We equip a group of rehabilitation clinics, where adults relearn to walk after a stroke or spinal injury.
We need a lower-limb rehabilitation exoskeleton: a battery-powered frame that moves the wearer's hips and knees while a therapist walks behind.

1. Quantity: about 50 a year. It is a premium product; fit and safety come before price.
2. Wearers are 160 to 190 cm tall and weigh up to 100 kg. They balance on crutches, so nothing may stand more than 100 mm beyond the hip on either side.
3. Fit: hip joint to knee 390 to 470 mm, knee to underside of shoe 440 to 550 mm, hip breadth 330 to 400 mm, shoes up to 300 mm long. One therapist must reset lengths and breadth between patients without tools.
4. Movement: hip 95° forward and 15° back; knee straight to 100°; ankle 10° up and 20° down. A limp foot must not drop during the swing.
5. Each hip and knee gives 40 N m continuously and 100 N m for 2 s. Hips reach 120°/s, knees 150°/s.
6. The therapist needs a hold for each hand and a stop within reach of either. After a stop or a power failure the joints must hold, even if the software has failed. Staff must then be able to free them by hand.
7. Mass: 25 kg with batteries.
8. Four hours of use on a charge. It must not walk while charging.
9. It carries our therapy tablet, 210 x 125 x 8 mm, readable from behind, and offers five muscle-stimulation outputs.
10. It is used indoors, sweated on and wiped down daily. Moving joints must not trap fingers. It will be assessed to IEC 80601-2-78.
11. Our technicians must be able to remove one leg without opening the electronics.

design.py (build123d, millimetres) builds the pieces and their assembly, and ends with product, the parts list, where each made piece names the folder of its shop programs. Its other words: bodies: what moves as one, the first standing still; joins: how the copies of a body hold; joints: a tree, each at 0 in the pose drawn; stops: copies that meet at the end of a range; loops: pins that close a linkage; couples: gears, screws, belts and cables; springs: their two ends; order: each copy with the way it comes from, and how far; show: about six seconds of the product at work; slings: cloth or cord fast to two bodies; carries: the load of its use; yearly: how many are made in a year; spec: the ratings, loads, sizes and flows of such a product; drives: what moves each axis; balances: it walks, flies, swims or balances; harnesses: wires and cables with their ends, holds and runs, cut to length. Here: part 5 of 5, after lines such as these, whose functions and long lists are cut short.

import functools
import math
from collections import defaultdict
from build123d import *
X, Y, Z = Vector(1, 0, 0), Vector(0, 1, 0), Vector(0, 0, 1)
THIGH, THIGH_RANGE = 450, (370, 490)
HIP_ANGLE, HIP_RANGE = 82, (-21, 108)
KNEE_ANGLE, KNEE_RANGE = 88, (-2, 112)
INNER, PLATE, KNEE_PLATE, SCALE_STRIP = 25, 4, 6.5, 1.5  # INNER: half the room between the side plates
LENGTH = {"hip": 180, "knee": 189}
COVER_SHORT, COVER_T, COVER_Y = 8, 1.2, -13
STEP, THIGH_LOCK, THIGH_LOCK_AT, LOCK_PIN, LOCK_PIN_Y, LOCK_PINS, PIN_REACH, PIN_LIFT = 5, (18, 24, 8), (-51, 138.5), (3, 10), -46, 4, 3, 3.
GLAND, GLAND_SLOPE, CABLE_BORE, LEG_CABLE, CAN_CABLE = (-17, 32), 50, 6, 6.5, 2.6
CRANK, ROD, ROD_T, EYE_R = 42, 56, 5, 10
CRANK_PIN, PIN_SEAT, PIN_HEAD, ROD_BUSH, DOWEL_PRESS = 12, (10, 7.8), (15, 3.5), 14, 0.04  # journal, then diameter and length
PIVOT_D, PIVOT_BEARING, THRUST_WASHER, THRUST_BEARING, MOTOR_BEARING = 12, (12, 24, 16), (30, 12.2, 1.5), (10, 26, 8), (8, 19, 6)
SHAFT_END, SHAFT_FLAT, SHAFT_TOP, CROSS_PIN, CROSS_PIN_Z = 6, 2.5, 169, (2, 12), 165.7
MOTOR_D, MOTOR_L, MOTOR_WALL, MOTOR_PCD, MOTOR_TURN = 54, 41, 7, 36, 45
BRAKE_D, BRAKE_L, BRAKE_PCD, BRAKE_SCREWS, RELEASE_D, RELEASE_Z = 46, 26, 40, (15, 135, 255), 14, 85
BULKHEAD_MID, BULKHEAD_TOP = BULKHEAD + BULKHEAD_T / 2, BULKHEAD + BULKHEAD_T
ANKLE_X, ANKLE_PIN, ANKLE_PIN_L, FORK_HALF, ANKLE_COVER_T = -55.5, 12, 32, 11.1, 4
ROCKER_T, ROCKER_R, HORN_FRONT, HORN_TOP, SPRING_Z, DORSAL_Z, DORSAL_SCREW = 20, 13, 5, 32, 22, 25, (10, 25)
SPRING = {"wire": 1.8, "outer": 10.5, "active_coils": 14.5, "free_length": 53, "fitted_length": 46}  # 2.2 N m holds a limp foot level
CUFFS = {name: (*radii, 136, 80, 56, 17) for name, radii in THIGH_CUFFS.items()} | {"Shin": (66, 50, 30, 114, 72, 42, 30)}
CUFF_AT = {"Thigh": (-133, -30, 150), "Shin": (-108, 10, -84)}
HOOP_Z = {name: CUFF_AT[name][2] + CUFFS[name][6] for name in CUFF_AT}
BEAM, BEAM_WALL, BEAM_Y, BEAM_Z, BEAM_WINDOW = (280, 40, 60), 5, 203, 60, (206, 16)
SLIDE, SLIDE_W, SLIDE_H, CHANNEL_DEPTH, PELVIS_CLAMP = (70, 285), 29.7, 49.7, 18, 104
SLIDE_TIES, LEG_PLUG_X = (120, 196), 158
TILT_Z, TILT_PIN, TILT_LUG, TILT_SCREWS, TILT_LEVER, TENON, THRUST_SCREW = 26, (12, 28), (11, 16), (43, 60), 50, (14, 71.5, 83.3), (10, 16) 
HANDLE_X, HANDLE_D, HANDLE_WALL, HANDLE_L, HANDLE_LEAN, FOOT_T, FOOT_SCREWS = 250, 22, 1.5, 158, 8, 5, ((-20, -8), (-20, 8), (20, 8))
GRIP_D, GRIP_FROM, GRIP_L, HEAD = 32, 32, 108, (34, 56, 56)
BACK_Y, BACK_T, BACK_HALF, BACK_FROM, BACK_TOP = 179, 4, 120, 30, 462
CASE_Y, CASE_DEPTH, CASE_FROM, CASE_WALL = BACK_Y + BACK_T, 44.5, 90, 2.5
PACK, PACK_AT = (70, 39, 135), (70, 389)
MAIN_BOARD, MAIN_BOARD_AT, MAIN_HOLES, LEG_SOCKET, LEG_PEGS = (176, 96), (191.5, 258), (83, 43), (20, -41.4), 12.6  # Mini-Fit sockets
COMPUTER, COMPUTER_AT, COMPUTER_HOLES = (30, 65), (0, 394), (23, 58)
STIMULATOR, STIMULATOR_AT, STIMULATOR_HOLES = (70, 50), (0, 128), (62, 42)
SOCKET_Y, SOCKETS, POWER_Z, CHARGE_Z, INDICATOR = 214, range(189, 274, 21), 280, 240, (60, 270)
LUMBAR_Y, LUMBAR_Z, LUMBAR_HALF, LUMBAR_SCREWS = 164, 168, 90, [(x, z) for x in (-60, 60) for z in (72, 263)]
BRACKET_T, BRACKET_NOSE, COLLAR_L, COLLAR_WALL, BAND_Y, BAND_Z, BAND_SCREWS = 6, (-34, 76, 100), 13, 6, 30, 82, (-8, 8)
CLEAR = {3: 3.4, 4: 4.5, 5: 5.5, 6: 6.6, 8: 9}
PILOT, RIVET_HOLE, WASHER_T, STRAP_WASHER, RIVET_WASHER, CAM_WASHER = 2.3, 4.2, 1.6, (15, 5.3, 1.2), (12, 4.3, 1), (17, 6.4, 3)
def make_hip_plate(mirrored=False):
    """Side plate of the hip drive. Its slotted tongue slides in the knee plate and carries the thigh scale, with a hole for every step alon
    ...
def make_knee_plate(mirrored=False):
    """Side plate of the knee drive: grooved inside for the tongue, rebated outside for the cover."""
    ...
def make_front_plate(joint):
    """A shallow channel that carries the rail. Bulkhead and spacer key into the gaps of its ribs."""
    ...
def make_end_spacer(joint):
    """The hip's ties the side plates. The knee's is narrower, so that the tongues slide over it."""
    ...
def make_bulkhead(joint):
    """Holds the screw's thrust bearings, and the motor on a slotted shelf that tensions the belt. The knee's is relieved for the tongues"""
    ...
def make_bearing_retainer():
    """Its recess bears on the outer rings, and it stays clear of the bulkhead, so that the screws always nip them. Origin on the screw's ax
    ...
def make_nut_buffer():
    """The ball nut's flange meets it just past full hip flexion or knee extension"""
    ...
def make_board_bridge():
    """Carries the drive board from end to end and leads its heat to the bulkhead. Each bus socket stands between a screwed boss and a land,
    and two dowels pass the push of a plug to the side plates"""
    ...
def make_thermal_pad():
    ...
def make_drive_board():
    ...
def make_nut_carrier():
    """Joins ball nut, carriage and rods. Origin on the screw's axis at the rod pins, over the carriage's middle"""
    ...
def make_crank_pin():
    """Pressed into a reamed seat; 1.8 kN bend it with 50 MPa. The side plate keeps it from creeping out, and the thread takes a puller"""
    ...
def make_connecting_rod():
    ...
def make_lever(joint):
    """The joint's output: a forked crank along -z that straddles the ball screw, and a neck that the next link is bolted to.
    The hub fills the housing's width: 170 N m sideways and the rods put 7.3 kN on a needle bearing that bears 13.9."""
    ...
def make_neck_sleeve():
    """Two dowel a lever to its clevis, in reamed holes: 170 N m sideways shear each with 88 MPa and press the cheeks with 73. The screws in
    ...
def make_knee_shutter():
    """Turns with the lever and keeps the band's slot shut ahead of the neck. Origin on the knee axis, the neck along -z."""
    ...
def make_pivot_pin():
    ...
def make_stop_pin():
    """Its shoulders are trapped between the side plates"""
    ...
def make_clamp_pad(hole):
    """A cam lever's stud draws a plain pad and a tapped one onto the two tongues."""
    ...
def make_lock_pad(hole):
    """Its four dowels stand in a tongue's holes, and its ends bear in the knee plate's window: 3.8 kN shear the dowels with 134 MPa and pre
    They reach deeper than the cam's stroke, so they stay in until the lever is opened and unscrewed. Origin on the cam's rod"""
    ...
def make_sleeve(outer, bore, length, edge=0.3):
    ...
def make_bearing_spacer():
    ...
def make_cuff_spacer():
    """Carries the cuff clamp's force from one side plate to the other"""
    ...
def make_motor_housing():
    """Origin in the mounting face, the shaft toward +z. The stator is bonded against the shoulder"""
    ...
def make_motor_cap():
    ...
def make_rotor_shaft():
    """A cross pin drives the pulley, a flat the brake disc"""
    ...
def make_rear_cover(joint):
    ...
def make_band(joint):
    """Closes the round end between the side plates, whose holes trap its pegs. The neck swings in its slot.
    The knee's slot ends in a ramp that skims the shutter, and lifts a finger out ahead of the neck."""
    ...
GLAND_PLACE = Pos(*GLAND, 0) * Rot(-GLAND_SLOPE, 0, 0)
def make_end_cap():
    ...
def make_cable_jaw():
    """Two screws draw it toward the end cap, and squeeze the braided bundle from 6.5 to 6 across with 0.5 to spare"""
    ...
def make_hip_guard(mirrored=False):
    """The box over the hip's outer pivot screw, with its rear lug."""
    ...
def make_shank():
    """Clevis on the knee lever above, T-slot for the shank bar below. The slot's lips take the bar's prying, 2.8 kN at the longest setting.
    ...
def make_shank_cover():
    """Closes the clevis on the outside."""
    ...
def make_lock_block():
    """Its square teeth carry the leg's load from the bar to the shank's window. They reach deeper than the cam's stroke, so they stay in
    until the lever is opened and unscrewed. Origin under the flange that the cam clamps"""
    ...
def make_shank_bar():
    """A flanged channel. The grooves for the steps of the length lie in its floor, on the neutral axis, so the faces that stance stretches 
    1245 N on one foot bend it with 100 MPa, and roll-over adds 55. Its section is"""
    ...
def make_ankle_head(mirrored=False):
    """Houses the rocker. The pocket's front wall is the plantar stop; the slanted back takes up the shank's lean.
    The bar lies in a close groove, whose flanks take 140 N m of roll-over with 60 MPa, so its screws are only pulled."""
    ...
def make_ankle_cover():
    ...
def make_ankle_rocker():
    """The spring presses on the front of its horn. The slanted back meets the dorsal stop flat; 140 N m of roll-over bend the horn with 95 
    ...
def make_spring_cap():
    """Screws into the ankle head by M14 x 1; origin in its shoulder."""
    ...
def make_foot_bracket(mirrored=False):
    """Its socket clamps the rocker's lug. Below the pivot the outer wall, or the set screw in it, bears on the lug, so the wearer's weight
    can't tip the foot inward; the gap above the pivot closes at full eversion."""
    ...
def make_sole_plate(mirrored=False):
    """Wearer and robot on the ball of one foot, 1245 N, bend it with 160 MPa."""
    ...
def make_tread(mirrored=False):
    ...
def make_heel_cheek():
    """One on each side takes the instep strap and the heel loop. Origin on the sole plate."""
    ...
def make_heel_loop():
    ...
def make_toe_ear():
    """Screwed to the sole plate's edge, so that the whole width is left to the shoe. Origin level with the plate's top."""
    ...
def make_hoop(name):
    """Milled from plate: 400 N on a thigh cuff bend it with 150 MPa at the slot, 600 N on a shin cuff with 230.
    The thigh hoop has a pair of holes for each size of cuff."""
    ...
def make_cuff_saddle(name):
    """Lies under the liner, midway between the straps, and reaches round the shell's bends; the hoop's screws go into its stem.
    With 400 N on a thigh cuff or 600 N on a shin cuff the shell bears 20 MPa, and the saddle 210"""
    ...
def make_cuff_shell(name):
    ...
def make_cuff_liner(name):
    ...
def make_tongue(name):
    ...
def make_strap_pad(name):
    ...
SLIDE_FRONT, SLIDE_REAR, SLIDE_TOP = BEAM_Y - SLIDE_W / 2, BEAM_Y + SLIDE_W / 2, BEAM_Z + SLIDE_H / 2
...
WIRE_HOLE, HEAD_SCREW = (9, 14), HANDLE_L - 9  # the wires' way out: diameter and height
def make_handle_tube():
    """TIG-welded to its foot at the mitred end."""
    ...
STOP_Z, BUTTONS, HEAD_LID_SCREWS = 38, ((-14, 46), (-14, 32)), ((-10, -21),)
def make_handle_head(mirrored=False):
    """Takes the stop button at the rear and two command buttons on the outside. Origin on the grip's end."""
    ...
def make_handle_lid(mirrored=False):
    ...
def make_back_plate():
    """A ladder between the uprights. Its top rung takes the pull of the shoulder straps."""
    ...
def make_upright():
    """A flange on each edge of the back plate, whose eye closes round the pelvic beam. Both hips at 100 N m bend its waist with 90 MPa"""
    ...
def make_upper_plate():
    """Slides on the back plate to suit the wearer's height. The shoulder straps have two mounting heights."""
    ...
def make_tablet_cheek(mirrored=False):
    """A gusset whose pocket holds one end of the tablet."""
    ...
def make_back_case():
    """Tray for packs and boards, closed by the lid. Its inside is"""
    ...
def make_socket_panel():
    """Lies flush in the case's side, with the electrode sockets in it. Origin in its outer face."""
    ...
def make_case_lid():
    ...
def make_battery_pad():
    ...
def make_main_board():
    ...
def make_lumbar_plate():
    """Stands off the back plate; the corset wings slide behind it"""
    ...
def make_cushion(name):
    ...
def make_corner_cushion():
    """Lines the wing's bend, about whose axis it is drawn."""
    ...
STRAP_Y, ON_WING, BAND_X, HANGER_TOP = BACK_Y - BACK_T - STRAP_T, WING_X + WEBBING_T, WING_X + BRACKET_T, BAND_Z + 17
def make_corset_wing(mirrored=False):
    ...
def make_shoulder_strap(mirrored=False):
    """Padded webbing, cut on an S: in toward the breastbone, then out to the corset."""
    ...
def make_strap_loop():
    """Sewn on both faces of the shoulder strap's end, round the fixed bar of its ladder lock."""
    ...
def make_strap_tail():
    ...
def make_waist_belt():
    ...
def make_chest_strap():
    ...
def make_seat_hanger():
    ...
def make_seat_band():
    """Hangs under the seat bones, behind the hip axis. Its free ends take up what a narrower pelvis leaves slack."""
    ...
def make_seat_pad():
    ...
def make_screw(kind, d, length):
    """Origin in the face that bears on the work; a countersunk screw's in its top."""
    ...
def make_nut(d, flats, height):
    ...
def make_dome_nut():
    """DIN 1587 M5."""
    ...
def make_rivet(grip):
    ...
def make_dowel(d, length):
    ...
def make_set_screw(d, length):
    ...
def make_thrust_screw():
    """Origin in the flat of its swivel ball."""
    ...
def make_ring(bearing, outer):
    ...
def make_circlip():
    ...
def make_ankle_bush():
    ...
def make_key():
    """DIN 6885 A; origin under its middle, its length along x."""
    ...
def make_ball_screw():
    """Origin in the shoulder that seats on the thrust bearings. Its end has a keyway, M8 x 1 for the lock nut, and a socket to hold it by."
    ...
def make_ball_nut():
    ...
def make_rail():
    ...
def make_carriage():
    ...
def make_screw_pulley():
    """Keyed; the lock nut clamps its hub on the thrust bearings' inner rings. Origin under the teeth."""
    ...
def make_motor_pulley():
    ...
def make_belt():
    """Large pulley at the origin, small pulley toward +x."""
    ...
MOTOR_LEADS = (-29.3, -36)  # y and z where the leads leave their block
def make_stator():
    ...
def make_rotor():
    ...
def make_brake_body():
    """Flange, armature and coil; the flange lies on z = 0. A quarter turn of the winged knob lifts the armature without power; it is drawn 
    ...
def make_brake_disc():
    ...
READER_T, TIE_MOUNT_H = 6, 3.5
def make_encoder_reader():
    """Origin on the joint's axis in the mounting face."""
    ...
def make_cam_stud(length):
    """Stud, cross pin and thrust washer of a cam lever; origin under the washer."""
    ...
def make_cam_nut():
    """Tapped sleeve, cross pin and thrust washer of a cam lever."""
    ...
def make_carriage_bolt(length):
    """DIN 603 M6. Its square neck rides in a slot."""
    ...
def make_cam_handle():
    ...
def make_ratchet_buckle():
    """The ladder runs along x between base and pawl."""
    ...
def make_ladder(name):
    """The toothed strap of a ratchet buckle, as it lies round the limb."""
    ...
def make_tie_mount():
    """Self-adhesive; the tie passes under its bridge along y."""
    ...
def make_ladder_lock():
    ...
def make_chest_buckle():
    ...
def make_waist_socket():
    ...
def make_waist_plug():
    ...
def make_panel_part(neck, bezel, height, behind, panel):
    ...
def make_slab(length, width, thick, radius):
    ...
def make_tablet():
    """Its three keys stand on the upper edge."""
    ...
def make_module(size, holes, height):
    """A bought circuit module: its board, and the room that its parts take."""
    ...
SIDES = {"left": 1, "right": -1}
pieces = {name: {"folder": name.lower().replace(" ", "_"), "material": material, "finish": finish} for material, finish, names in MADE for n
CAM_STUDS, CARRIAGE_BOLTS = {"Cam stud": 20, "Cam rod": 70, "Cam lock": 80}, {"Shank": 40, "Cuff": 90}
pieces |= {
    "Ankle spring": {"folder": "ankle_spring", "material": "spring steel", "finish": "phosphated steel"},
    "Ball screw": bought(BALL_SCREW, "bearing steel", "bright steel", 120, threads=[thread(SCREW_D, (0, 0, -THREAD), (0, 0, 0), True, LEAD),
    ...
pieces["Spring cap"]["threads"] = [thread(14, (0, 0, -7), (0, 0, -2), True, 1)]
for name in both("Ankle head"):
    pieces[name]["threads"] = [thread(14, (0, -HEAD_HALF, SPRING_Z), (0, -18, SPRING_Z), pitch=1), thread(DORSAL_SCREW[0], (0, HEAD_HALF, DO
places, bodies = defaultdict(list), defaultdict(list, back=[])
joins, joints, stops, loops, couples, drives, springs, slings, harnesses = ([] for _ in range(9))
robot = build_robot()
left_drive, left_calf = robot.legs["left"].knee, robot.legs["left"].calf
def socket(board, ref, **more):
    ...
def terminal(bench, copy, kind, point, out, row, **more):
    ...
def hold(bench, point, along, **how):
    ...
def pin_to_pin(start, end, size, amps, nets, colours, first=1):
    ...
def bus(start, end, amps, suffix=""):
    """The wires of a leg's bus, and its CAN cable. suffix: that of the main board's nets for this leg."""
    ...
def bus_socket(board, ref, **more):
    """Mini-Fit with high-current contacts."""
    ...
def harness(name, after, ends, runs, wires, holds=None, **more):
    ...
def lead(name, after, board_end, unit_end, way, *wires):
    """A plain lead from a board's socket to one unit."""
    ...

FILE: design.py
def wire_drive(drive):
    name, motor, board, after = drive.name.capitalize(), drive.motor, drive.board, drive.bridge_screws[-1]
    harness(f"{name} motor", after, {"board": socket(board, "J3"), "unit": terminal(motor, drive.stator, "lead", (0, MOTOR_LEADS[0] - 0.8, MOTOR_LEADS[1]), -Z, X, pitch=2.2)},
            [["board", 70, drive.at(10, 24, 65), drive.at(20.5, 6, 78), "unit"]],
            [[net, f"board.{pin}", f"unit.{k}", f"AWG16 PTFE {colour}", 10] for k, (net, pin, colour) in enumerate((("U", 1, "red"), ("V", 2, "yellow"), ("W", 4, "black")), 1)])
    lead(f"{name} Hall sensors", after, socket(board, "J4"), terminal(motor, drive.stator, "lead", (0, MOTOR_LEADS[0] + 1, MOTOR_LEADS[1]), -Z, X, pitch=1),
         [60], "AWG28 PTFE", 0.02, "+5V GND HALL1 HALL2 HALL3", "red black yellow green blue")
    lead(f"{name} encoder", drive.cap, socket(board, "J5"), terminal(drive, drive.reader, "lead", (drive.outward * (INNER - READER_T), 16, 27), -X * drive.outward, Y, pitch=1),
         [58, drive.at(-2, 10, 48), drive.at(0, 12, 36)], "AWG28 PTFE", 0.02, "+5V GND ANGLE", "red black white")
    lead(f"{name} brake", after, socket(board, "J6"), terminal(motor, drive.brake, "lead", (-13, 9, -MOTOR_L - BRAKE_L), -Z, Y, pitch=1.2),
         [42], "AWG26 PTFE", 0.33, "BRAKE_FEED BRAKE", "orange blue")


def wire_leg(side, leg_socket, handle_socket, loop):
    s, leg, slide, title = SIDES[side], robot.legs[side], robot.slides[side], side.capitalize()
    hip, knee, head = leg.hip, leg.knee, slide.head
    corridor, notch = [(-19, 22, 56), (-21, 4, 80)], (-20.5, 1, BULKHEAD_TOP)
    harness(f"{title} thigh", leg.rod, {"hip": bus_socket(hip.board, "J2", keyed="by its length", fitted_in_place=True), "knee": bus_socket(knee.board, "J2", after=knee.spacer)},
            [{"via": ["hip", 90, *map(hip.at, corridor), "hip motor", 70, hip.at(notch), "upper", 170, knee.at(0, 90, THIGH / 2),
                      "lower", 78, knee.at(notch), "knee motor", 90, *map(knee.at, corridor[::-1]), "knee"], "cover": "braid"}], **bus("hip", "knee", 8),
            holds={name: hold(drive.moved(Pos(0, 0, LENGTH[drive.joint_name] - COVER_SHORT) * GLAND_PLACE), (0, 0, -2), Z, by=drive.jaw, after=drive.jaw)
                   for name, drive in (("upper", hip), ("lower", knee))} |
            {f"{drive.joint_name} motor": hold(drive, (-21, 3.7, 116), Z, by="tape", on=drive.housing, after=drive.spacer) for drive in (hip, knee)})
    inner, neck = -hip.outward, hip.moved(Rot(hip.neck, 0, 0))
    parting = (s * LEG_PLUG_X, SLIDE_FRONT + CHANNEL_DEPTH - TIE_MOUNT_H - LEG_CABLE / 2, BEAM_Z - 8)
    halves = [terminal(robot, slide.bar, "Mini-Fit 2x4", parting, X * way, Z, amps=13, mates=f"{title} {other}.plug") for way, other in ((-s, "leg"), (s, "pelvis"))]
    harness(f"{title} pelvis", slide.thrust, {"main": bus_socket(robot.board, leg_socket, keyed="by its length", after=slide.stud), "plug": halves[0]},
            [{"via": ["main", 34, "case", 162, robot.at(s * 81, BEAM_Y - 3, 88), "slide", 27, "plug"], "cover": "braid"}], **bus("main", "plug", 16, f"_{title[0]}"),
            holds={"case": robot.ties[side] | {"after": slide.stud}, "slide": slide.ties[0]})
    harness(f"{title} leg", slide.thrust, {"plug": halves[1], "hip": bus_socket(hip.board, "J1", keyed="by its length", fitted_in_place=True)},
            [{"via": ["plug", 27, "mouth", 119, robot.at(s * 228, 180, 48), "arm", 73, neck.at(inner * 11, 6, -84), "groove", 10, "neck",
                      167, hip.at(inner * 19, 15, -16), hip.at(inner * 19, 27, 10), hip.at(-inner * 8, 36, 30), "hip"], "cover": "braid"}], **bus("plug", "hip", 16),
            holds={"mouth": slide.ties[1], "arm": leg.tie, "groove": hold(neck, (inner * 7.8, 6, -62), Z, by="tape", on=hip.lever, after=hip.lever),
                   "neck": hold(neck, (inner * 7.8, 6, -52), Z, tie=hip.lever, after=hip.lever)})
    ends = {"main": socket(robot.board, handle_socket, keyed="by its length", after=slide.stud),
            "stop": terminal(head, slide.stop, "solder", (0, HEAD[1] / 2 - 18, STOP_Z), -Y, X, pitch=4)}
    ends |= {name: terminal(head, copy, "solder", (s * (HEAD[0] / 2 - 10), *at), -X * s, Y, pitch=2.5) for name, copy, at in zip(("go", "halt"), slide.buttons, BUTTONS)}
    harness(f"{title} handle", slide.buttons[-1], ends,
            [["main", 197, robot.at(s * 60, 212, 180), robot.at(s * 92, BEAM_Y - 3, 88), "slide", 77, "mouth", 64, robot.at(s * 221, 185, 60), "face"],
             {"via": ["face", 185, slide.handle.at(0, -HANDLE_D / 2, WIRE_HOLE[1]), slide.handle.at(0, 0, 35), "head"], "cover": "braid"},
             ["head", 25, "stop"], ["head", 34, "go"], ["head", 20, "halt"]],
            [[net, a, b, f"AWG24 PTFE {colour}" if net in loop else f"AWG26 PTFE {colour}", 1.6 if net in loop else 0.1] for net, a, b, colour in (
                (loop[0], "main.1", "stop.1", "red"), (loop[1], "main.2", "stop.2", "orange"), (f"GO_{title[0]}", "main.3", "go.1", "green"),
                (f"HALT_{title[0]}", "main.4", "halt.1", "white"), ("GND", "main.5", "halt.2", "black"), ("GND", "halt.2", "go.2", "black"))],
            {"slide": slide.ties[2], "mouth": slide.ties[3], "face": slide.ties[4], "head": hold(head, (0, -3, 20), Z)})


def wire_case():
    board, top = robot.board, MAIN_BOARD_AT[0]
    for (side, s), pack, ref, sensor in zip(SIDES.items(), robot.packs, ("J1", "J2"), ("J11", "J12")):
        title, flank = side.capitalize(), s * (PACK_AT[0] - PACK[0] / 2)
        lead(f"{title} pack", pack, socket(board, ref, keyed="by its length"), terminal(robot, pack, "lead", (flank, 203, 362), -X * s, Y, pitch=4),
             [55], "AWG14 silicone", 17, f"GND PACK_{title[0]}", "black red")
        lead(f"{title} thermistor", pack, socket(board, sensor, keyed="by its length"), terminal(robot, pack, "lead", (flank, 213, 335), -X * s, Y, pitch=1.2),
             [55], "AWG26 PTFE", 0.001, f"GND WARMTH_{title[0]}", "black white")
    lead("Charge socket", robot.charge, socket(board, "J7"), terminal(robot, robot.charge, "solder", (16 - BACK_HALF, SOCKET_Y, CHARGE_Z), X, Z, pitch=5),
         [42], "AWG18 PTFE", 7, "INLET GND", "red black")
    lead("Power button", robot.charge, socket(board, "J8"), terminal(robot, robot.power, "solder", (22 - BACK_HALF, SOCKET_Y, POWER_Z), X, Z, pitch=5),
         [42], "AWG24 PTFE", 2, "LOGIC SWITCHED", "red orange")
    lead("Computer", robot.charge, socket(board, "J9"), terminal(robot, robot.computer, "JST PH 4", (0, top + 5, COMPUTER_AT[1] - 20), Y, X),
         [115, robot.at(30, 216, 308), robot.at(6, 215, 335)], "AWG26 PTFE", 0.5, "+5V GND TX1 RX1", "red black white green")
    lead("Stimulator", robot.charge, socket(board, "J10"), terminal(robot, robot.stimulator, "JST PH 4", (0, top + 7, STIMULATOR_AT[1] + 12), Y, X),
         [115], "AWG26 PTFE", 0.5, "+5V_ARMED GND TX2 RX2", "red black white green")
    ends = {f"out{k}": terminal(robot, copy, "solder", (BACK_HALF - 14, SOCKET_Y, z), -X, Y, pitch=3) for k, (copy, z) in enumerate(zip(robot.sockets, SOCKETS))}
    forks = {f"fork{k}": hold(robot, (90, SOCKET_Y - 4, z - 16), Z) for k, z in enumerate(SOCKETS[:-1])}
    trunk = ["module", 50, "floor", 65, "fork0", 22, "fork1", 22, "fork2", 22, "fork3", 50, "out4"]
    harness("Electrodes", robot.charge, {"module": terminal(robot, robot.stimulator, "JST PH 10", (22, top + 7, STIMULATOR_AT[1]), Y, Z), **ends},
            [trunk, *[[fork, 25, end] for fork, end in zip(forks, ends)]],
            [wire for k, end in enumerate(ends) for wire in pin_to_pin("module", end, "AWG28 PTFE", 0.1, f"A{k + 1} B{k + 1}", "white grey", 2 * k + 1)], {"floor": robot.ties["electrodes"], **forks})


for leg in robot.legs.values():
    wire_drive(leg.hip)
    wire_drive(leg.knee)
wire_leg("left", "J3", "J5", ("SWITCHED", "STOP_MID"))
wire_leg("right", "J4", "J6", ("STOP_MID", "STOP_OK"))
wire_case()


def legs(left_hip, left_knee, right_hip, right_knee):
    return {"left hip": left_hip - HIP_ANGLE, "left knee": left_knee - KNEE_ANGLE, "right hip": right_hip - HIP_ANGLE, "right knee": right_knee - KNEE_ANGLE}


def copies(piece, shape):
    return [place * shape for place in places[piece]]


if __name__ == "__main__":
    assembly = Compound(children=[
        *copies("Hip plate left", make_hip_plate()),  # Hip plate left
        *copies("Hip plate right", make_hip_plate(mirrored=True)),  # Hip plate right
        *copies("Knee plate left", make_knee_plate()),  # Knee plate left
        *copies("Knee plate right", make_knee_plate(mirrored=True)),  # Knee plate right
        *copies("Ankle head left", make_ankle_head()),  # Ankle head left
        *copies("Ankle head right", make_ankle_head(mirrored=True)),  # Ankle head right

        *copies("Foot bracket left", make_foot_bracket()),  # Foot bracket left
        *copies("Foot bracket right", make_foot_bracket(mirrored=True)),  # Foot bracket right
        *copies("Sole plate left", make_sole_plate()),  # Sole plate left
        *copies("Sole plate right", make_sole_plate(mirrored=True)),  # Sole plate right
        *copies("Corset bracket left", make_corset_bracket()),  # Corset bracket left
        *copies("Corset bracket right", make_corset_bracket(mirrored=True)),  # Corset bracket right
        *copies("Hip lever", make_lever("hip")),  # Hip lever
        *copies("Knee lever", make_lever("knee")),  # Knee lever
        *copies("Hip arm", make_hip_arm()),  # Hip arm
        *copies("Shank", make_shank()),  # Shank
        *copies("Shank bar", make_shank_bar()),  # Shank bar
        *copies("Lock block", make_lock_block()),  # Lock block
        *copies("Ankle rocker", make_ankle_rocker()),  # Ankle rocker
        *copies("Pelvic slide left", make_pelvic_slide()),  # Pelvic slide left
        *copies("Pelvic slide right", make_pelvic_slide(mirrored=True)),  # Pelvic slide right
        *copies("Thigh hoop", make_hoop("Thigh")),  # Thigh hoop
        *copies("Shin hoop", make_hoop("Shin")),  # Shin hoop
        *copies("Back plate", make_back_plate()),  # Back plate
        *copies("Upright", make_upright()),  # Upright
        *copies("Bulkhead", make_bulkhead("hip")),  # Bulkhead
        *copies("Knee bulkhead", make_bulkhead("knee")),  # Knee bulkhead
        *copies("Nut carrier", make_nut_carrier()),  # Nut carrier
        *copies("Hip front plate", make_front_plate("hip")),  # Hip front plate
        *copies("Knee front plate", make_front_plate("knee")),  # Knee front plate
        *copies("End spacer", make_end_spacer("hip")),  # End spacer
        *copies("Knee spacer", make_end_spacer("knee")),  # Knee spacer
        *copies("Ankle cover", make_ankle_cover()),  # Ankle cover
        *copies("Spring cap", make_spring_cap()),  # Spring cap
        *copies("Pelvic beam", make_pelvic_beam()),  # Pelvic beam
        *copies("Upper plate", make_upper_plate()),  # Upper plate
        *copies("Board bridge", make_board_bridge()),  # Board bridge
        *copies("Motor housing", make_motor_housing()),  # Motor housing
        *copies("Motor cap", make_motor_cap()),  # Motor cap
        *copies("Cuff spacer", make_cuff_spacer()),  # Cuff spacer
        *copies("Thigh saddle", make_cuff_saddle("Thigh")),  # Thigh saddle
        *copies("Shin saddle", make_cuff_saddle("Shin")),  # Shin saddle
        *copies("Hip cover", make_rear_cover("hip")),  # Hip cover
        *copies("Knee cover", make_rear_cover("knee")),  # Knee cover
        *copies("Shank cover", make_shank_cover()),  # Shank cover
        *copies("Case lid", make_case_lid()),  # Case lid
        *copies("Lumbar plate", make_lumbar_plate()),  # Lumbar plate
        *copies("Bearing spacer", make_bearing_spacer()),  # Bearing spacer
        *copies("Rotor shaft", make_rotor_shaft()),  # Rotor shaft
        *copies("Connecting rod", make_connecting_rod()),  # Connecting rod
        *copies("Clamp pad", make_clamp_pad(CLEAR[6])),  # Clamp pad
        *copies("Clamp nut", make_clamp_pad(6)),  # Clamp nut
        *copies("Lock pad", make_lock_pad(CLEAR[6])),  # Lock pad
        *copies("Tapped lock pad", make_lock_pad(6)),  # Tapped lock pad
        *copies("Pivot pin", make_pivot_pin()),  # Pivot pin
        *copies("Crank pin", make_crank_pin()),  # Crank pin
        *copies("Stop pin", make_stop_pin()),  # Stop pin
        *copies("Neck sleeve", make_neck_sleeve()),  # Neck sleeve
        *copies("Bearing retainer", make_bearing_retainer()),  # Bearing retainer
        *copies("Handle foot", make_handle_foot()),  # Handle foot
        *copies("Handle tube", make_handle_tube()),  # Handle tube
        *copies("Toe ear", make_toe_ear()),  # Toe ear
        *copies("Hip band", make_band("hip")),  # Hip band
        *copies("Knee band", make_band("knee")),  # Knee band
        *copies("Knee shutter", make_knee_shutter()),  # Knee shutter
        *copies("End cap", make_end_cap()),  # End cap
        *copies("Cable jaw", make_cable_jaw()),  # Cable jaw
        *copies("Heel cheek", make_heel_cheek()),  # Heel cheek
        *copies("Arm cap", make_arm_cap()),  # Arm cap
        *copies("Back case", make_back_case()),  # Back case
        *copies("Socket panel", make_socket_panel()),  # Socket panel
        *copies("Hip guard left", make_hip_guard(mirrored=True)),  # Hip guard left
        *copies("Hip guard right", make_hip_guard()),  # Hip guard right
        *copies("Inner arm cover left", make_inner_arm_cover()),  # Inner arm cover left
        *copies("Inner arm cover right", make_inner_arm_cover(mirrored=True)),  # Inner arm cover right
        *copies("Outer arm cover left", make_outer_arm_cover()),  # Outer arm cover left
        *copies("Outer arm cover right", make_outer_arm_cover(mirrored=True)),  # Outer arm cover right
        *copies("Handle head left", make_handle_head()),  # Handle head left
        *copies("Handle head right", make_handle_head(mirrored=True)),  # Handle head right
        *copies("Handle lid left", make_handle_lid()),  # Handle lid left
        *copies("Handle lid right", make_handle_lid(mirrored=True)),  # Handle lid right
        *copies("Tablet cheek left", make_tablet_cheek()),  # Tablet cheek left
        *copies("Tablet cheek right", make_tablet_cheek(mirrored=True)),  # Tablet cheek right
        *copies("Thigh shell", make_cuff_shell("Thigh")),  # Thigh shell
        *copies("Shin shell", make_cuff_shell("Shin")),  # Shin shell
        *copies("Corset wing left", make_corset_wing()),  # Corset wing left
        *copies("Corset wing right", make_corset_wing(mirrored=True)),  # Corset wing right
        *copies("Instep tongue", make_tongue("Instep")),  # Instep tongue
        *copies("Toe tongue", make_tongue("Toe")),  # Toe tongue
        *copies("Heel loop", make_heel_loop()),  # Heel loop
        *copies("Thigh liner", make_cuff_liner("Thigh")),  # Thigh liner
        *copies("Shin liner", make_cuff_liner("Shin")),  # Shin liner
        *copies("Thigh pad", make_strap_pad("Thigh")),  # Thigh pad
        *copies("Shin pad", make_strap_pad("Shin")),  # Shin pad
        *copies("Instep pad", make_strap_pad("Instep")),  # Instep pad
        *copies("Toe pad", make_strap_pad("Toe")),  # Toe pad
        *copies("Shoulder strap left", make_shoulder_strap()),  # Shoulder strap left
        *copies("Shoulder strap right", make_shoulder_strap(mirrored=True)),  # Shoulder strap right
        *copies("Strap tail", make_strap_tail()),  # Strap tail
        *copies("Strap loop", make_strap_loop()),  # Strap loop
        *copies("Waist belt", make_waist_belt()),  # Waist belt
        *copies("Chest strap", make_chest_strap()),  # Chest strap
        *copies("Seat band", make_seat_band()),  # Seat band
        *copies("Seat hanger", make_seat_hanger()),  # Seat hanger
        *copies("Seat pad", make_seat_pad()),  # Seat pad
        *copies("Back cushion", make_cushion("Back")),  # Back cushion
        *copies("Lumbar cushion", make_cushion("Lumbar")),  # Lumbar cushion
        *copies("Wing cushion", make_cushion("Wing")),  # Wing cushion
        *copies("Corner cushion", make_corner_cushion()),  # Corner cushion
        *copies("Battery pad", make_battery_pad()),  # Battery pad
        *copies("Tread left", make_tread()),  # Tread left
        *copies("Tread right", make_tread(mirrored=True)),  # Tread right
        *copies("Nut buffer", make_nut_buffer()),  # Nut buffer
        *copies("Thermal pad", make_thermal_pad()),  # Thermal pad
        *copies("Drive board", make_drive_board()),  # Drive board
        *copies("Main board", make_main_board()),  # Main board
        *copies("Ankle spring", make_sleeve(SPRING["outer"], SPRING["outer"] - 2 * SPRING["wire"], SPRING["fitted_length"], 0)),  # Ankle spring
        *copies("Ball screw", make_ball_screw()),  # Ball screw
        *copies("Ball nut", make_ball_nut()),  # Ball nut
        *copies("Rail", make_rail()),  # Rail
        *copies("Carriage", make_carriage()),  # Carriage
        *copies("Stator", make_stator()),  # Stator
        *copies("Rotor", make_rotor()),  # Rotor
        *copies("Brake", make_brake_body()),  # Brake
        *copies("Brake disc", make_brake_disc()),  # Brake disc
        *copies("Encoder ring", make_sleeve(39, 30, 3)),  # Encoder ring
        *copies("Encoder reader", make_encoder_reader()),  # Encoder reader
        *copies("Belt", make_belt()),  # Belt
        *copies("Screw pulley", make_screw_pulley()),  # Screw pulley
        *copies("Motor pulley", make_motor_pulley()),  # Motor pulley
        *copies("Pivot bearing inner", make_ring(PIVOT_BEARING, outer=False)),  # Pivot bearing inner
        *copies("Pivot bearing outer", make_ring(PIVOT_BEARING, outer=True)),  # Pivot bearing outer
        *copies("Motor bearing inner", make_ring(MOTOR_BEARING, outer=False)),  # Motor bearing inner
        *copies("Motor bearing outer", make_ring(MOTOR_BEARING, outer=True)),  # Motor bearing outer
        *copies("Thrust bearing inner", make_ring(THRUST_BEARING, outer=False)),  # Thrust bearing inner
        *copies("Thrust bearing outer", make_ring(THRUST_BEARING, outer=True)),  # Thrust bearing outer
        *copies("Circlip", make_circlip()),  # Circlip
        *copies("Thrust washer", make_sleeve(*THRUST_WASHER, 0)),  # Thrust washer
        *copies("Key", make_key()),  # Key
        *copies("Cross pin", make_dowel(*CROSS_PIN)),  # Cross pin
        *copies("Rod bush", make_sleeve(ROD_BUSH, CRANK_PIN + 0.03, ROD_T)),  # Rod bush
        *copies("Ankle bush", make_ankle_bush()),  # Ankle bush
        *copies("Dorsal stop", make_screw("cap", *DORSAL_SCREW)),  # Dorsal stop
        *copies("Large washer", make_sleeve(18, 6.4, WASHER_T, 0)),  # Large washer
        *copies("Strap washer", make_sleeve(*STRAP_WASHER, 0)),  # Strap washer
        *copies("Rivet washer", make_sleeve(*RIVET_WASHER, 0)),  # Rivet washer
        *copies("Cam washer", make_sleeve(*CAM_WASHER, 0)),  # Cam washer
        *copies("Tie mount", make_tie_mount()),  # Tie mount
        *copies("Lumbar spacer", make_sleeve(8, 4.3, BACK_Y - LUMBAR_Y - 2, 0)),  # Lumbar spacer
        *copies("Cam stud", make_cam_stud(CAM_STUDS["Cam stud"])),  # Cam stud
        *copies("Cam rod", make_cam_stud(CAM_STUDS["Cam rod"])),  # Cam rod
        *copies("Cam lock", make_cam_stud(CAM_STUDS["Cam lock"])),  # Cam lock
        *copies("Cam stud handle", make_cam_handle()),  # Cam stud handle
        *copies("Cam rod handle", make_cam_handle()),  # Cam rod handle
        *copies("Cam lock handle", make_cam_handle()),  # Cam lock handle
        *copies("Cam nut", make_cam_nut()),  # Cam nut
        *copies("Cam nut handle", make_cam_handle()),  # Cam nut handle
        *copies("Shank bolt", make_carriage_bolt(CARRIAGE_BOLTS["Shank"])),  # Shank bolt
        *copies("Cuff bolt", make_carriage_bolt(CARRIAGE_BOLTS["Cuff"])),  # Cuff bolt
        *copies("Ratchet buckle", make_ratchet_buckle()),  # Ratchet buckle
        *copies("Thigh ladder", make_ladder("Thigh")),  # Thigh ladder
        *copies("Shin ladder", make_ladder("Shin")),  # Shin ladder
        *copies("Instep ladder", make_ladder("Instep")),  # Instep ladder
        *copies("Toe ladder", make_ladder("Toe")),  # Toe ladder
        *copies("Ladder lock", make_ladder_lock()),  # Ladder lock
        *copies("Chest buckle", make_chest_buckle()),  # Chest buckle
        *copies("Waist plug", make_waist_plug()),  # Waist plug
        *copies("Waist socket", make_waist_socket()),  # Waist socket
        *copies("Grip", make_sleeve(GRIP_D, HANDLE_D + 0.1, GRIP_L, 2)),  # Grip
        *copies("Stop button", make_panel_part(16, 24, 12, 18, 2)),  # Stop button
        *copies("Command button", make_panel_part(8, 11, 3, 10, 2)),  # Command button
        *copies("Power button", make_panel_part(16, 19, 3, 22, CASE_WALL)),  # Power button
        *copies("Charge socket", make_panel_part(16, 20, 6, 16, CASE_WALL)),  # Charge socket
        *copies("Electrode socket", make_panel_part(12, 19, 8, 14, CASE_WALL)),  # Electrode socket
        *copies("Battery pack", make_slab(*PACK, 9)),  # Battery pack
        *copies("Computer module", make_module(COMPUTER, COMPUTER_HOLES, 5)),  # Computer module
        *copies("Stimulator module", make_module(STIMULATOR, STIMULATOR_HOLES, 7)),  # Stimulator module
        *copies("Tablet", make_tablet()),  # Tablet
        *copies("Collar screw", make_set_screw(4, 6)),  # Collar screw
        *copies("Eversion screw", make_set_screw(8, 10)),  # Eversion screw
        *copies("Screw lock nut", make_nut(8, 13, 4)),  # Screw lock nut
        *copies("Stop lock nut", make_nut(10, 16, 5)),  # Stop lock nut
        *copies("Nut", make_nut(6, 10, 5.2)),  # Nut
        *copies("Dome nut", make_dome_nut()),  # Dome nut
        *copies("Washer", make_sleeve(16, 8.4, WASHER_T, 0)),  # Washer
        *copies("Small washer", make_sleeve(12, 6.4, WASHER_T, 0)),  # Small washer
        *copies("Ankle pin", make_dowel(ANKLE_PIN, ANKLE_PIN_L)),  # Ankle pin
        *copies("Dowel pin", make_dowel(*LOCK_PIN)),  # Dowel pin
        *copies("Thrust screw", make_thrust_screw()),  # Thrust screw
        *copies("Tilt pin", make_dowel(*TILT_PIN)),  # Tilt pin
        *copies("Short rivet", make_rivet(5)),  # Short rivet
        *copies("Middle rivet", make_rivet(6)),  # Middle rivet
        *copies("Pivot rivet", make_rivet(7)),  # Pivot rivet
        *copies("Long rivet", make_rivet(9)),  # Long rivet
        *copies("Tapping screw", make_screw("tapping", 2.9, 9.5)),  # Tapping screw
        *copies("Long tapping screw", make_screw("tapping", 2.9, 13)),  # Long tapping screw
        *copies("Button screw M3x5", make_screw("button", 3, 5)),  # Button screw M3x5
        *copies("Button screw M3x6", make_screw("button", 3, 6)),  # Button screw M3x6
        *copies("Button screw M3x8", make_screw("button", 3, 8)),  # Button screw M3x8
        *copies("Button screw M3x10", make_screw("button", 3, 10)),  # Button screw M3x10
        *copies("Button screw M3x30", make_screw("button", 3, 30)),  # Button screw M3x30
        *copies("Button screw M4x6", make_screw("button", 4, 6)),  # Button screw M4x6
        *copies("Button screw M4x8", make_screw("button", 4, 8)),  # Button screw M4x8
        *copies("Button screw M4x20", make_screw("button", 4, 20)),  # Button screw M4x20
        *copies("Button screw M5x10", make_screw("button", 5, 10)),  # Button screw M5x10
        *copies("Button screw M6x12", make_screw("button", 6, 12)),  # Button screw M6x12
        *copies("Button screw M6x16", make_screw("button", 6, 16)),  # Button screw M6x16
        *copies("Button screw M6x55", make_screw("button", 6, 55)),  # Button screw M6x55
        *copies("Button screw M8x20", make_screw("button", 8, 20)),  # Button screw M8x20
        *copies("Cap screw M3x6", make_screw("cap", 3, 6)),  # Cap screw M3x6
        *copies("Cap screw M3x10", make_screw("cap", 3, 10)),  # Cap screw M3x10
        *copies("Cap screw M3x25", make_screw("cap", 3, 25)),  # Cap screw M3x25
        *copies("Cap screw M4x10", make_screw("cap", 4, 10)),  # Cap screw M4x10
        *copies("Cap screw M4x50", make_screw("cap", 4, 50)),  # Cap screw M4x50
        *copies("Cap screw M5x12", make_screw("cap", 5, 12)),  # Cap screw M5x12
        *copies("Cap screw M8x40", make_screw("cap", 8, 40)),  # Cap screw M8x40
        *copies("Cap screw M8x45", make_screw("cap", 8, 45)),  # Cap screw M8x45
        *copies("Countersunk screw M3x10", make_screw("countersunk", 3, 10)),  # Countersunk screw M3x10
        *copies("Countersunk screw M3x12", make_screw("countersunk", 3, 12)),  # Countersunk screw M3x12
        *copies("Countersunk screw M3x16", make_screw("countersunk", 3, 16)),  # Countersunk screw M3x16
        *copies("Countersunk screw M4x8", make_screw("countersunk", 4, 8)),  # Countersunk screw M4x8
        *copies("Countersunk screw M4x12", make_screw("countersunk", 4, 12)),  # Countersunk screw M4x12
        *copies("Countersunk screw M5x14", make_screw("countersunk", 5, 14)),  # Countersunk screw M5x14
        *copies("Countersunk screw M5x16", make_screw("countersunk", 5, 16)),  # Countersunk screw M5x16
    ])

product = {
    "name": "Lower-limb rehabilitation exoskeleton",
    "yearly": 50,
    "pieces": pieces,
    "bodies": dict(bodies),
    "joins": joins,
    "joints": joints,
    "stops": stops,
    "loops": loops,
    "couples": couples,
    "drives": drives,
    "springs": springs,
    "slings": slings,
    "harnesses": harnesses,
    "order": robot.steps,
    "balances": True,
    "show": [{"move": legs(0, 0, 0, 0), "seconds": 1.6},
             {"move": legs(42, 58, -4, 2), "seconds": 0.6}, {"move": legs(20, 4, -16, 6), "seconds": 0.6},
             {"move": legs(-4, 2, 42, 58), "seconds": 0.7}, {"move": legs(-16, 6, 20, 4), "seconds": 0.6},
             {"move": legs(0, 0, 0, 0), "seconds": 0.6}, {"move": legs(HIP_ANGLE, KNEE_ANGLE, HIP_ANGLE, KNEE_ANGLE), "seconds": 1.6}],
    "carries": [{"on": [leg.foot.plate for leg in robot.legs.values()], "newtons": 1000}],  # a wearer of 100 kg stands on the soles
    "spec": {"grams": 25000, "volts": 25.55, "run_hours": 4,
             "loads": [{"on": "Corset bracket left-1", "newtons": 500, "way": [0, 0, -1], "at": robot.at(BAND_X, BAND_Y, BAND_Z)},  # half the wearer, on the seat band
                       {"on": "Thigh hoop-1", "newtons": 400, "way": left_drive.way(Y), "at": left_drive.at(CUFF_AT["Thigh"][0], CUFF_AT["Thigh"][1] + CUFFS["Thigh"][0], HOOP_Z["Thigh"])},
                       {"on": "Shin hoop-1", "newtons": 600, "way": left_calf.way(-Y), "at": left_calf.at(CUFF_AT["Shin"][0], CUFF_AT["Shin"][1] + CUFFS["Shin"][0], HOOP_Z["Shin"])}]},  # the knee's peak
}
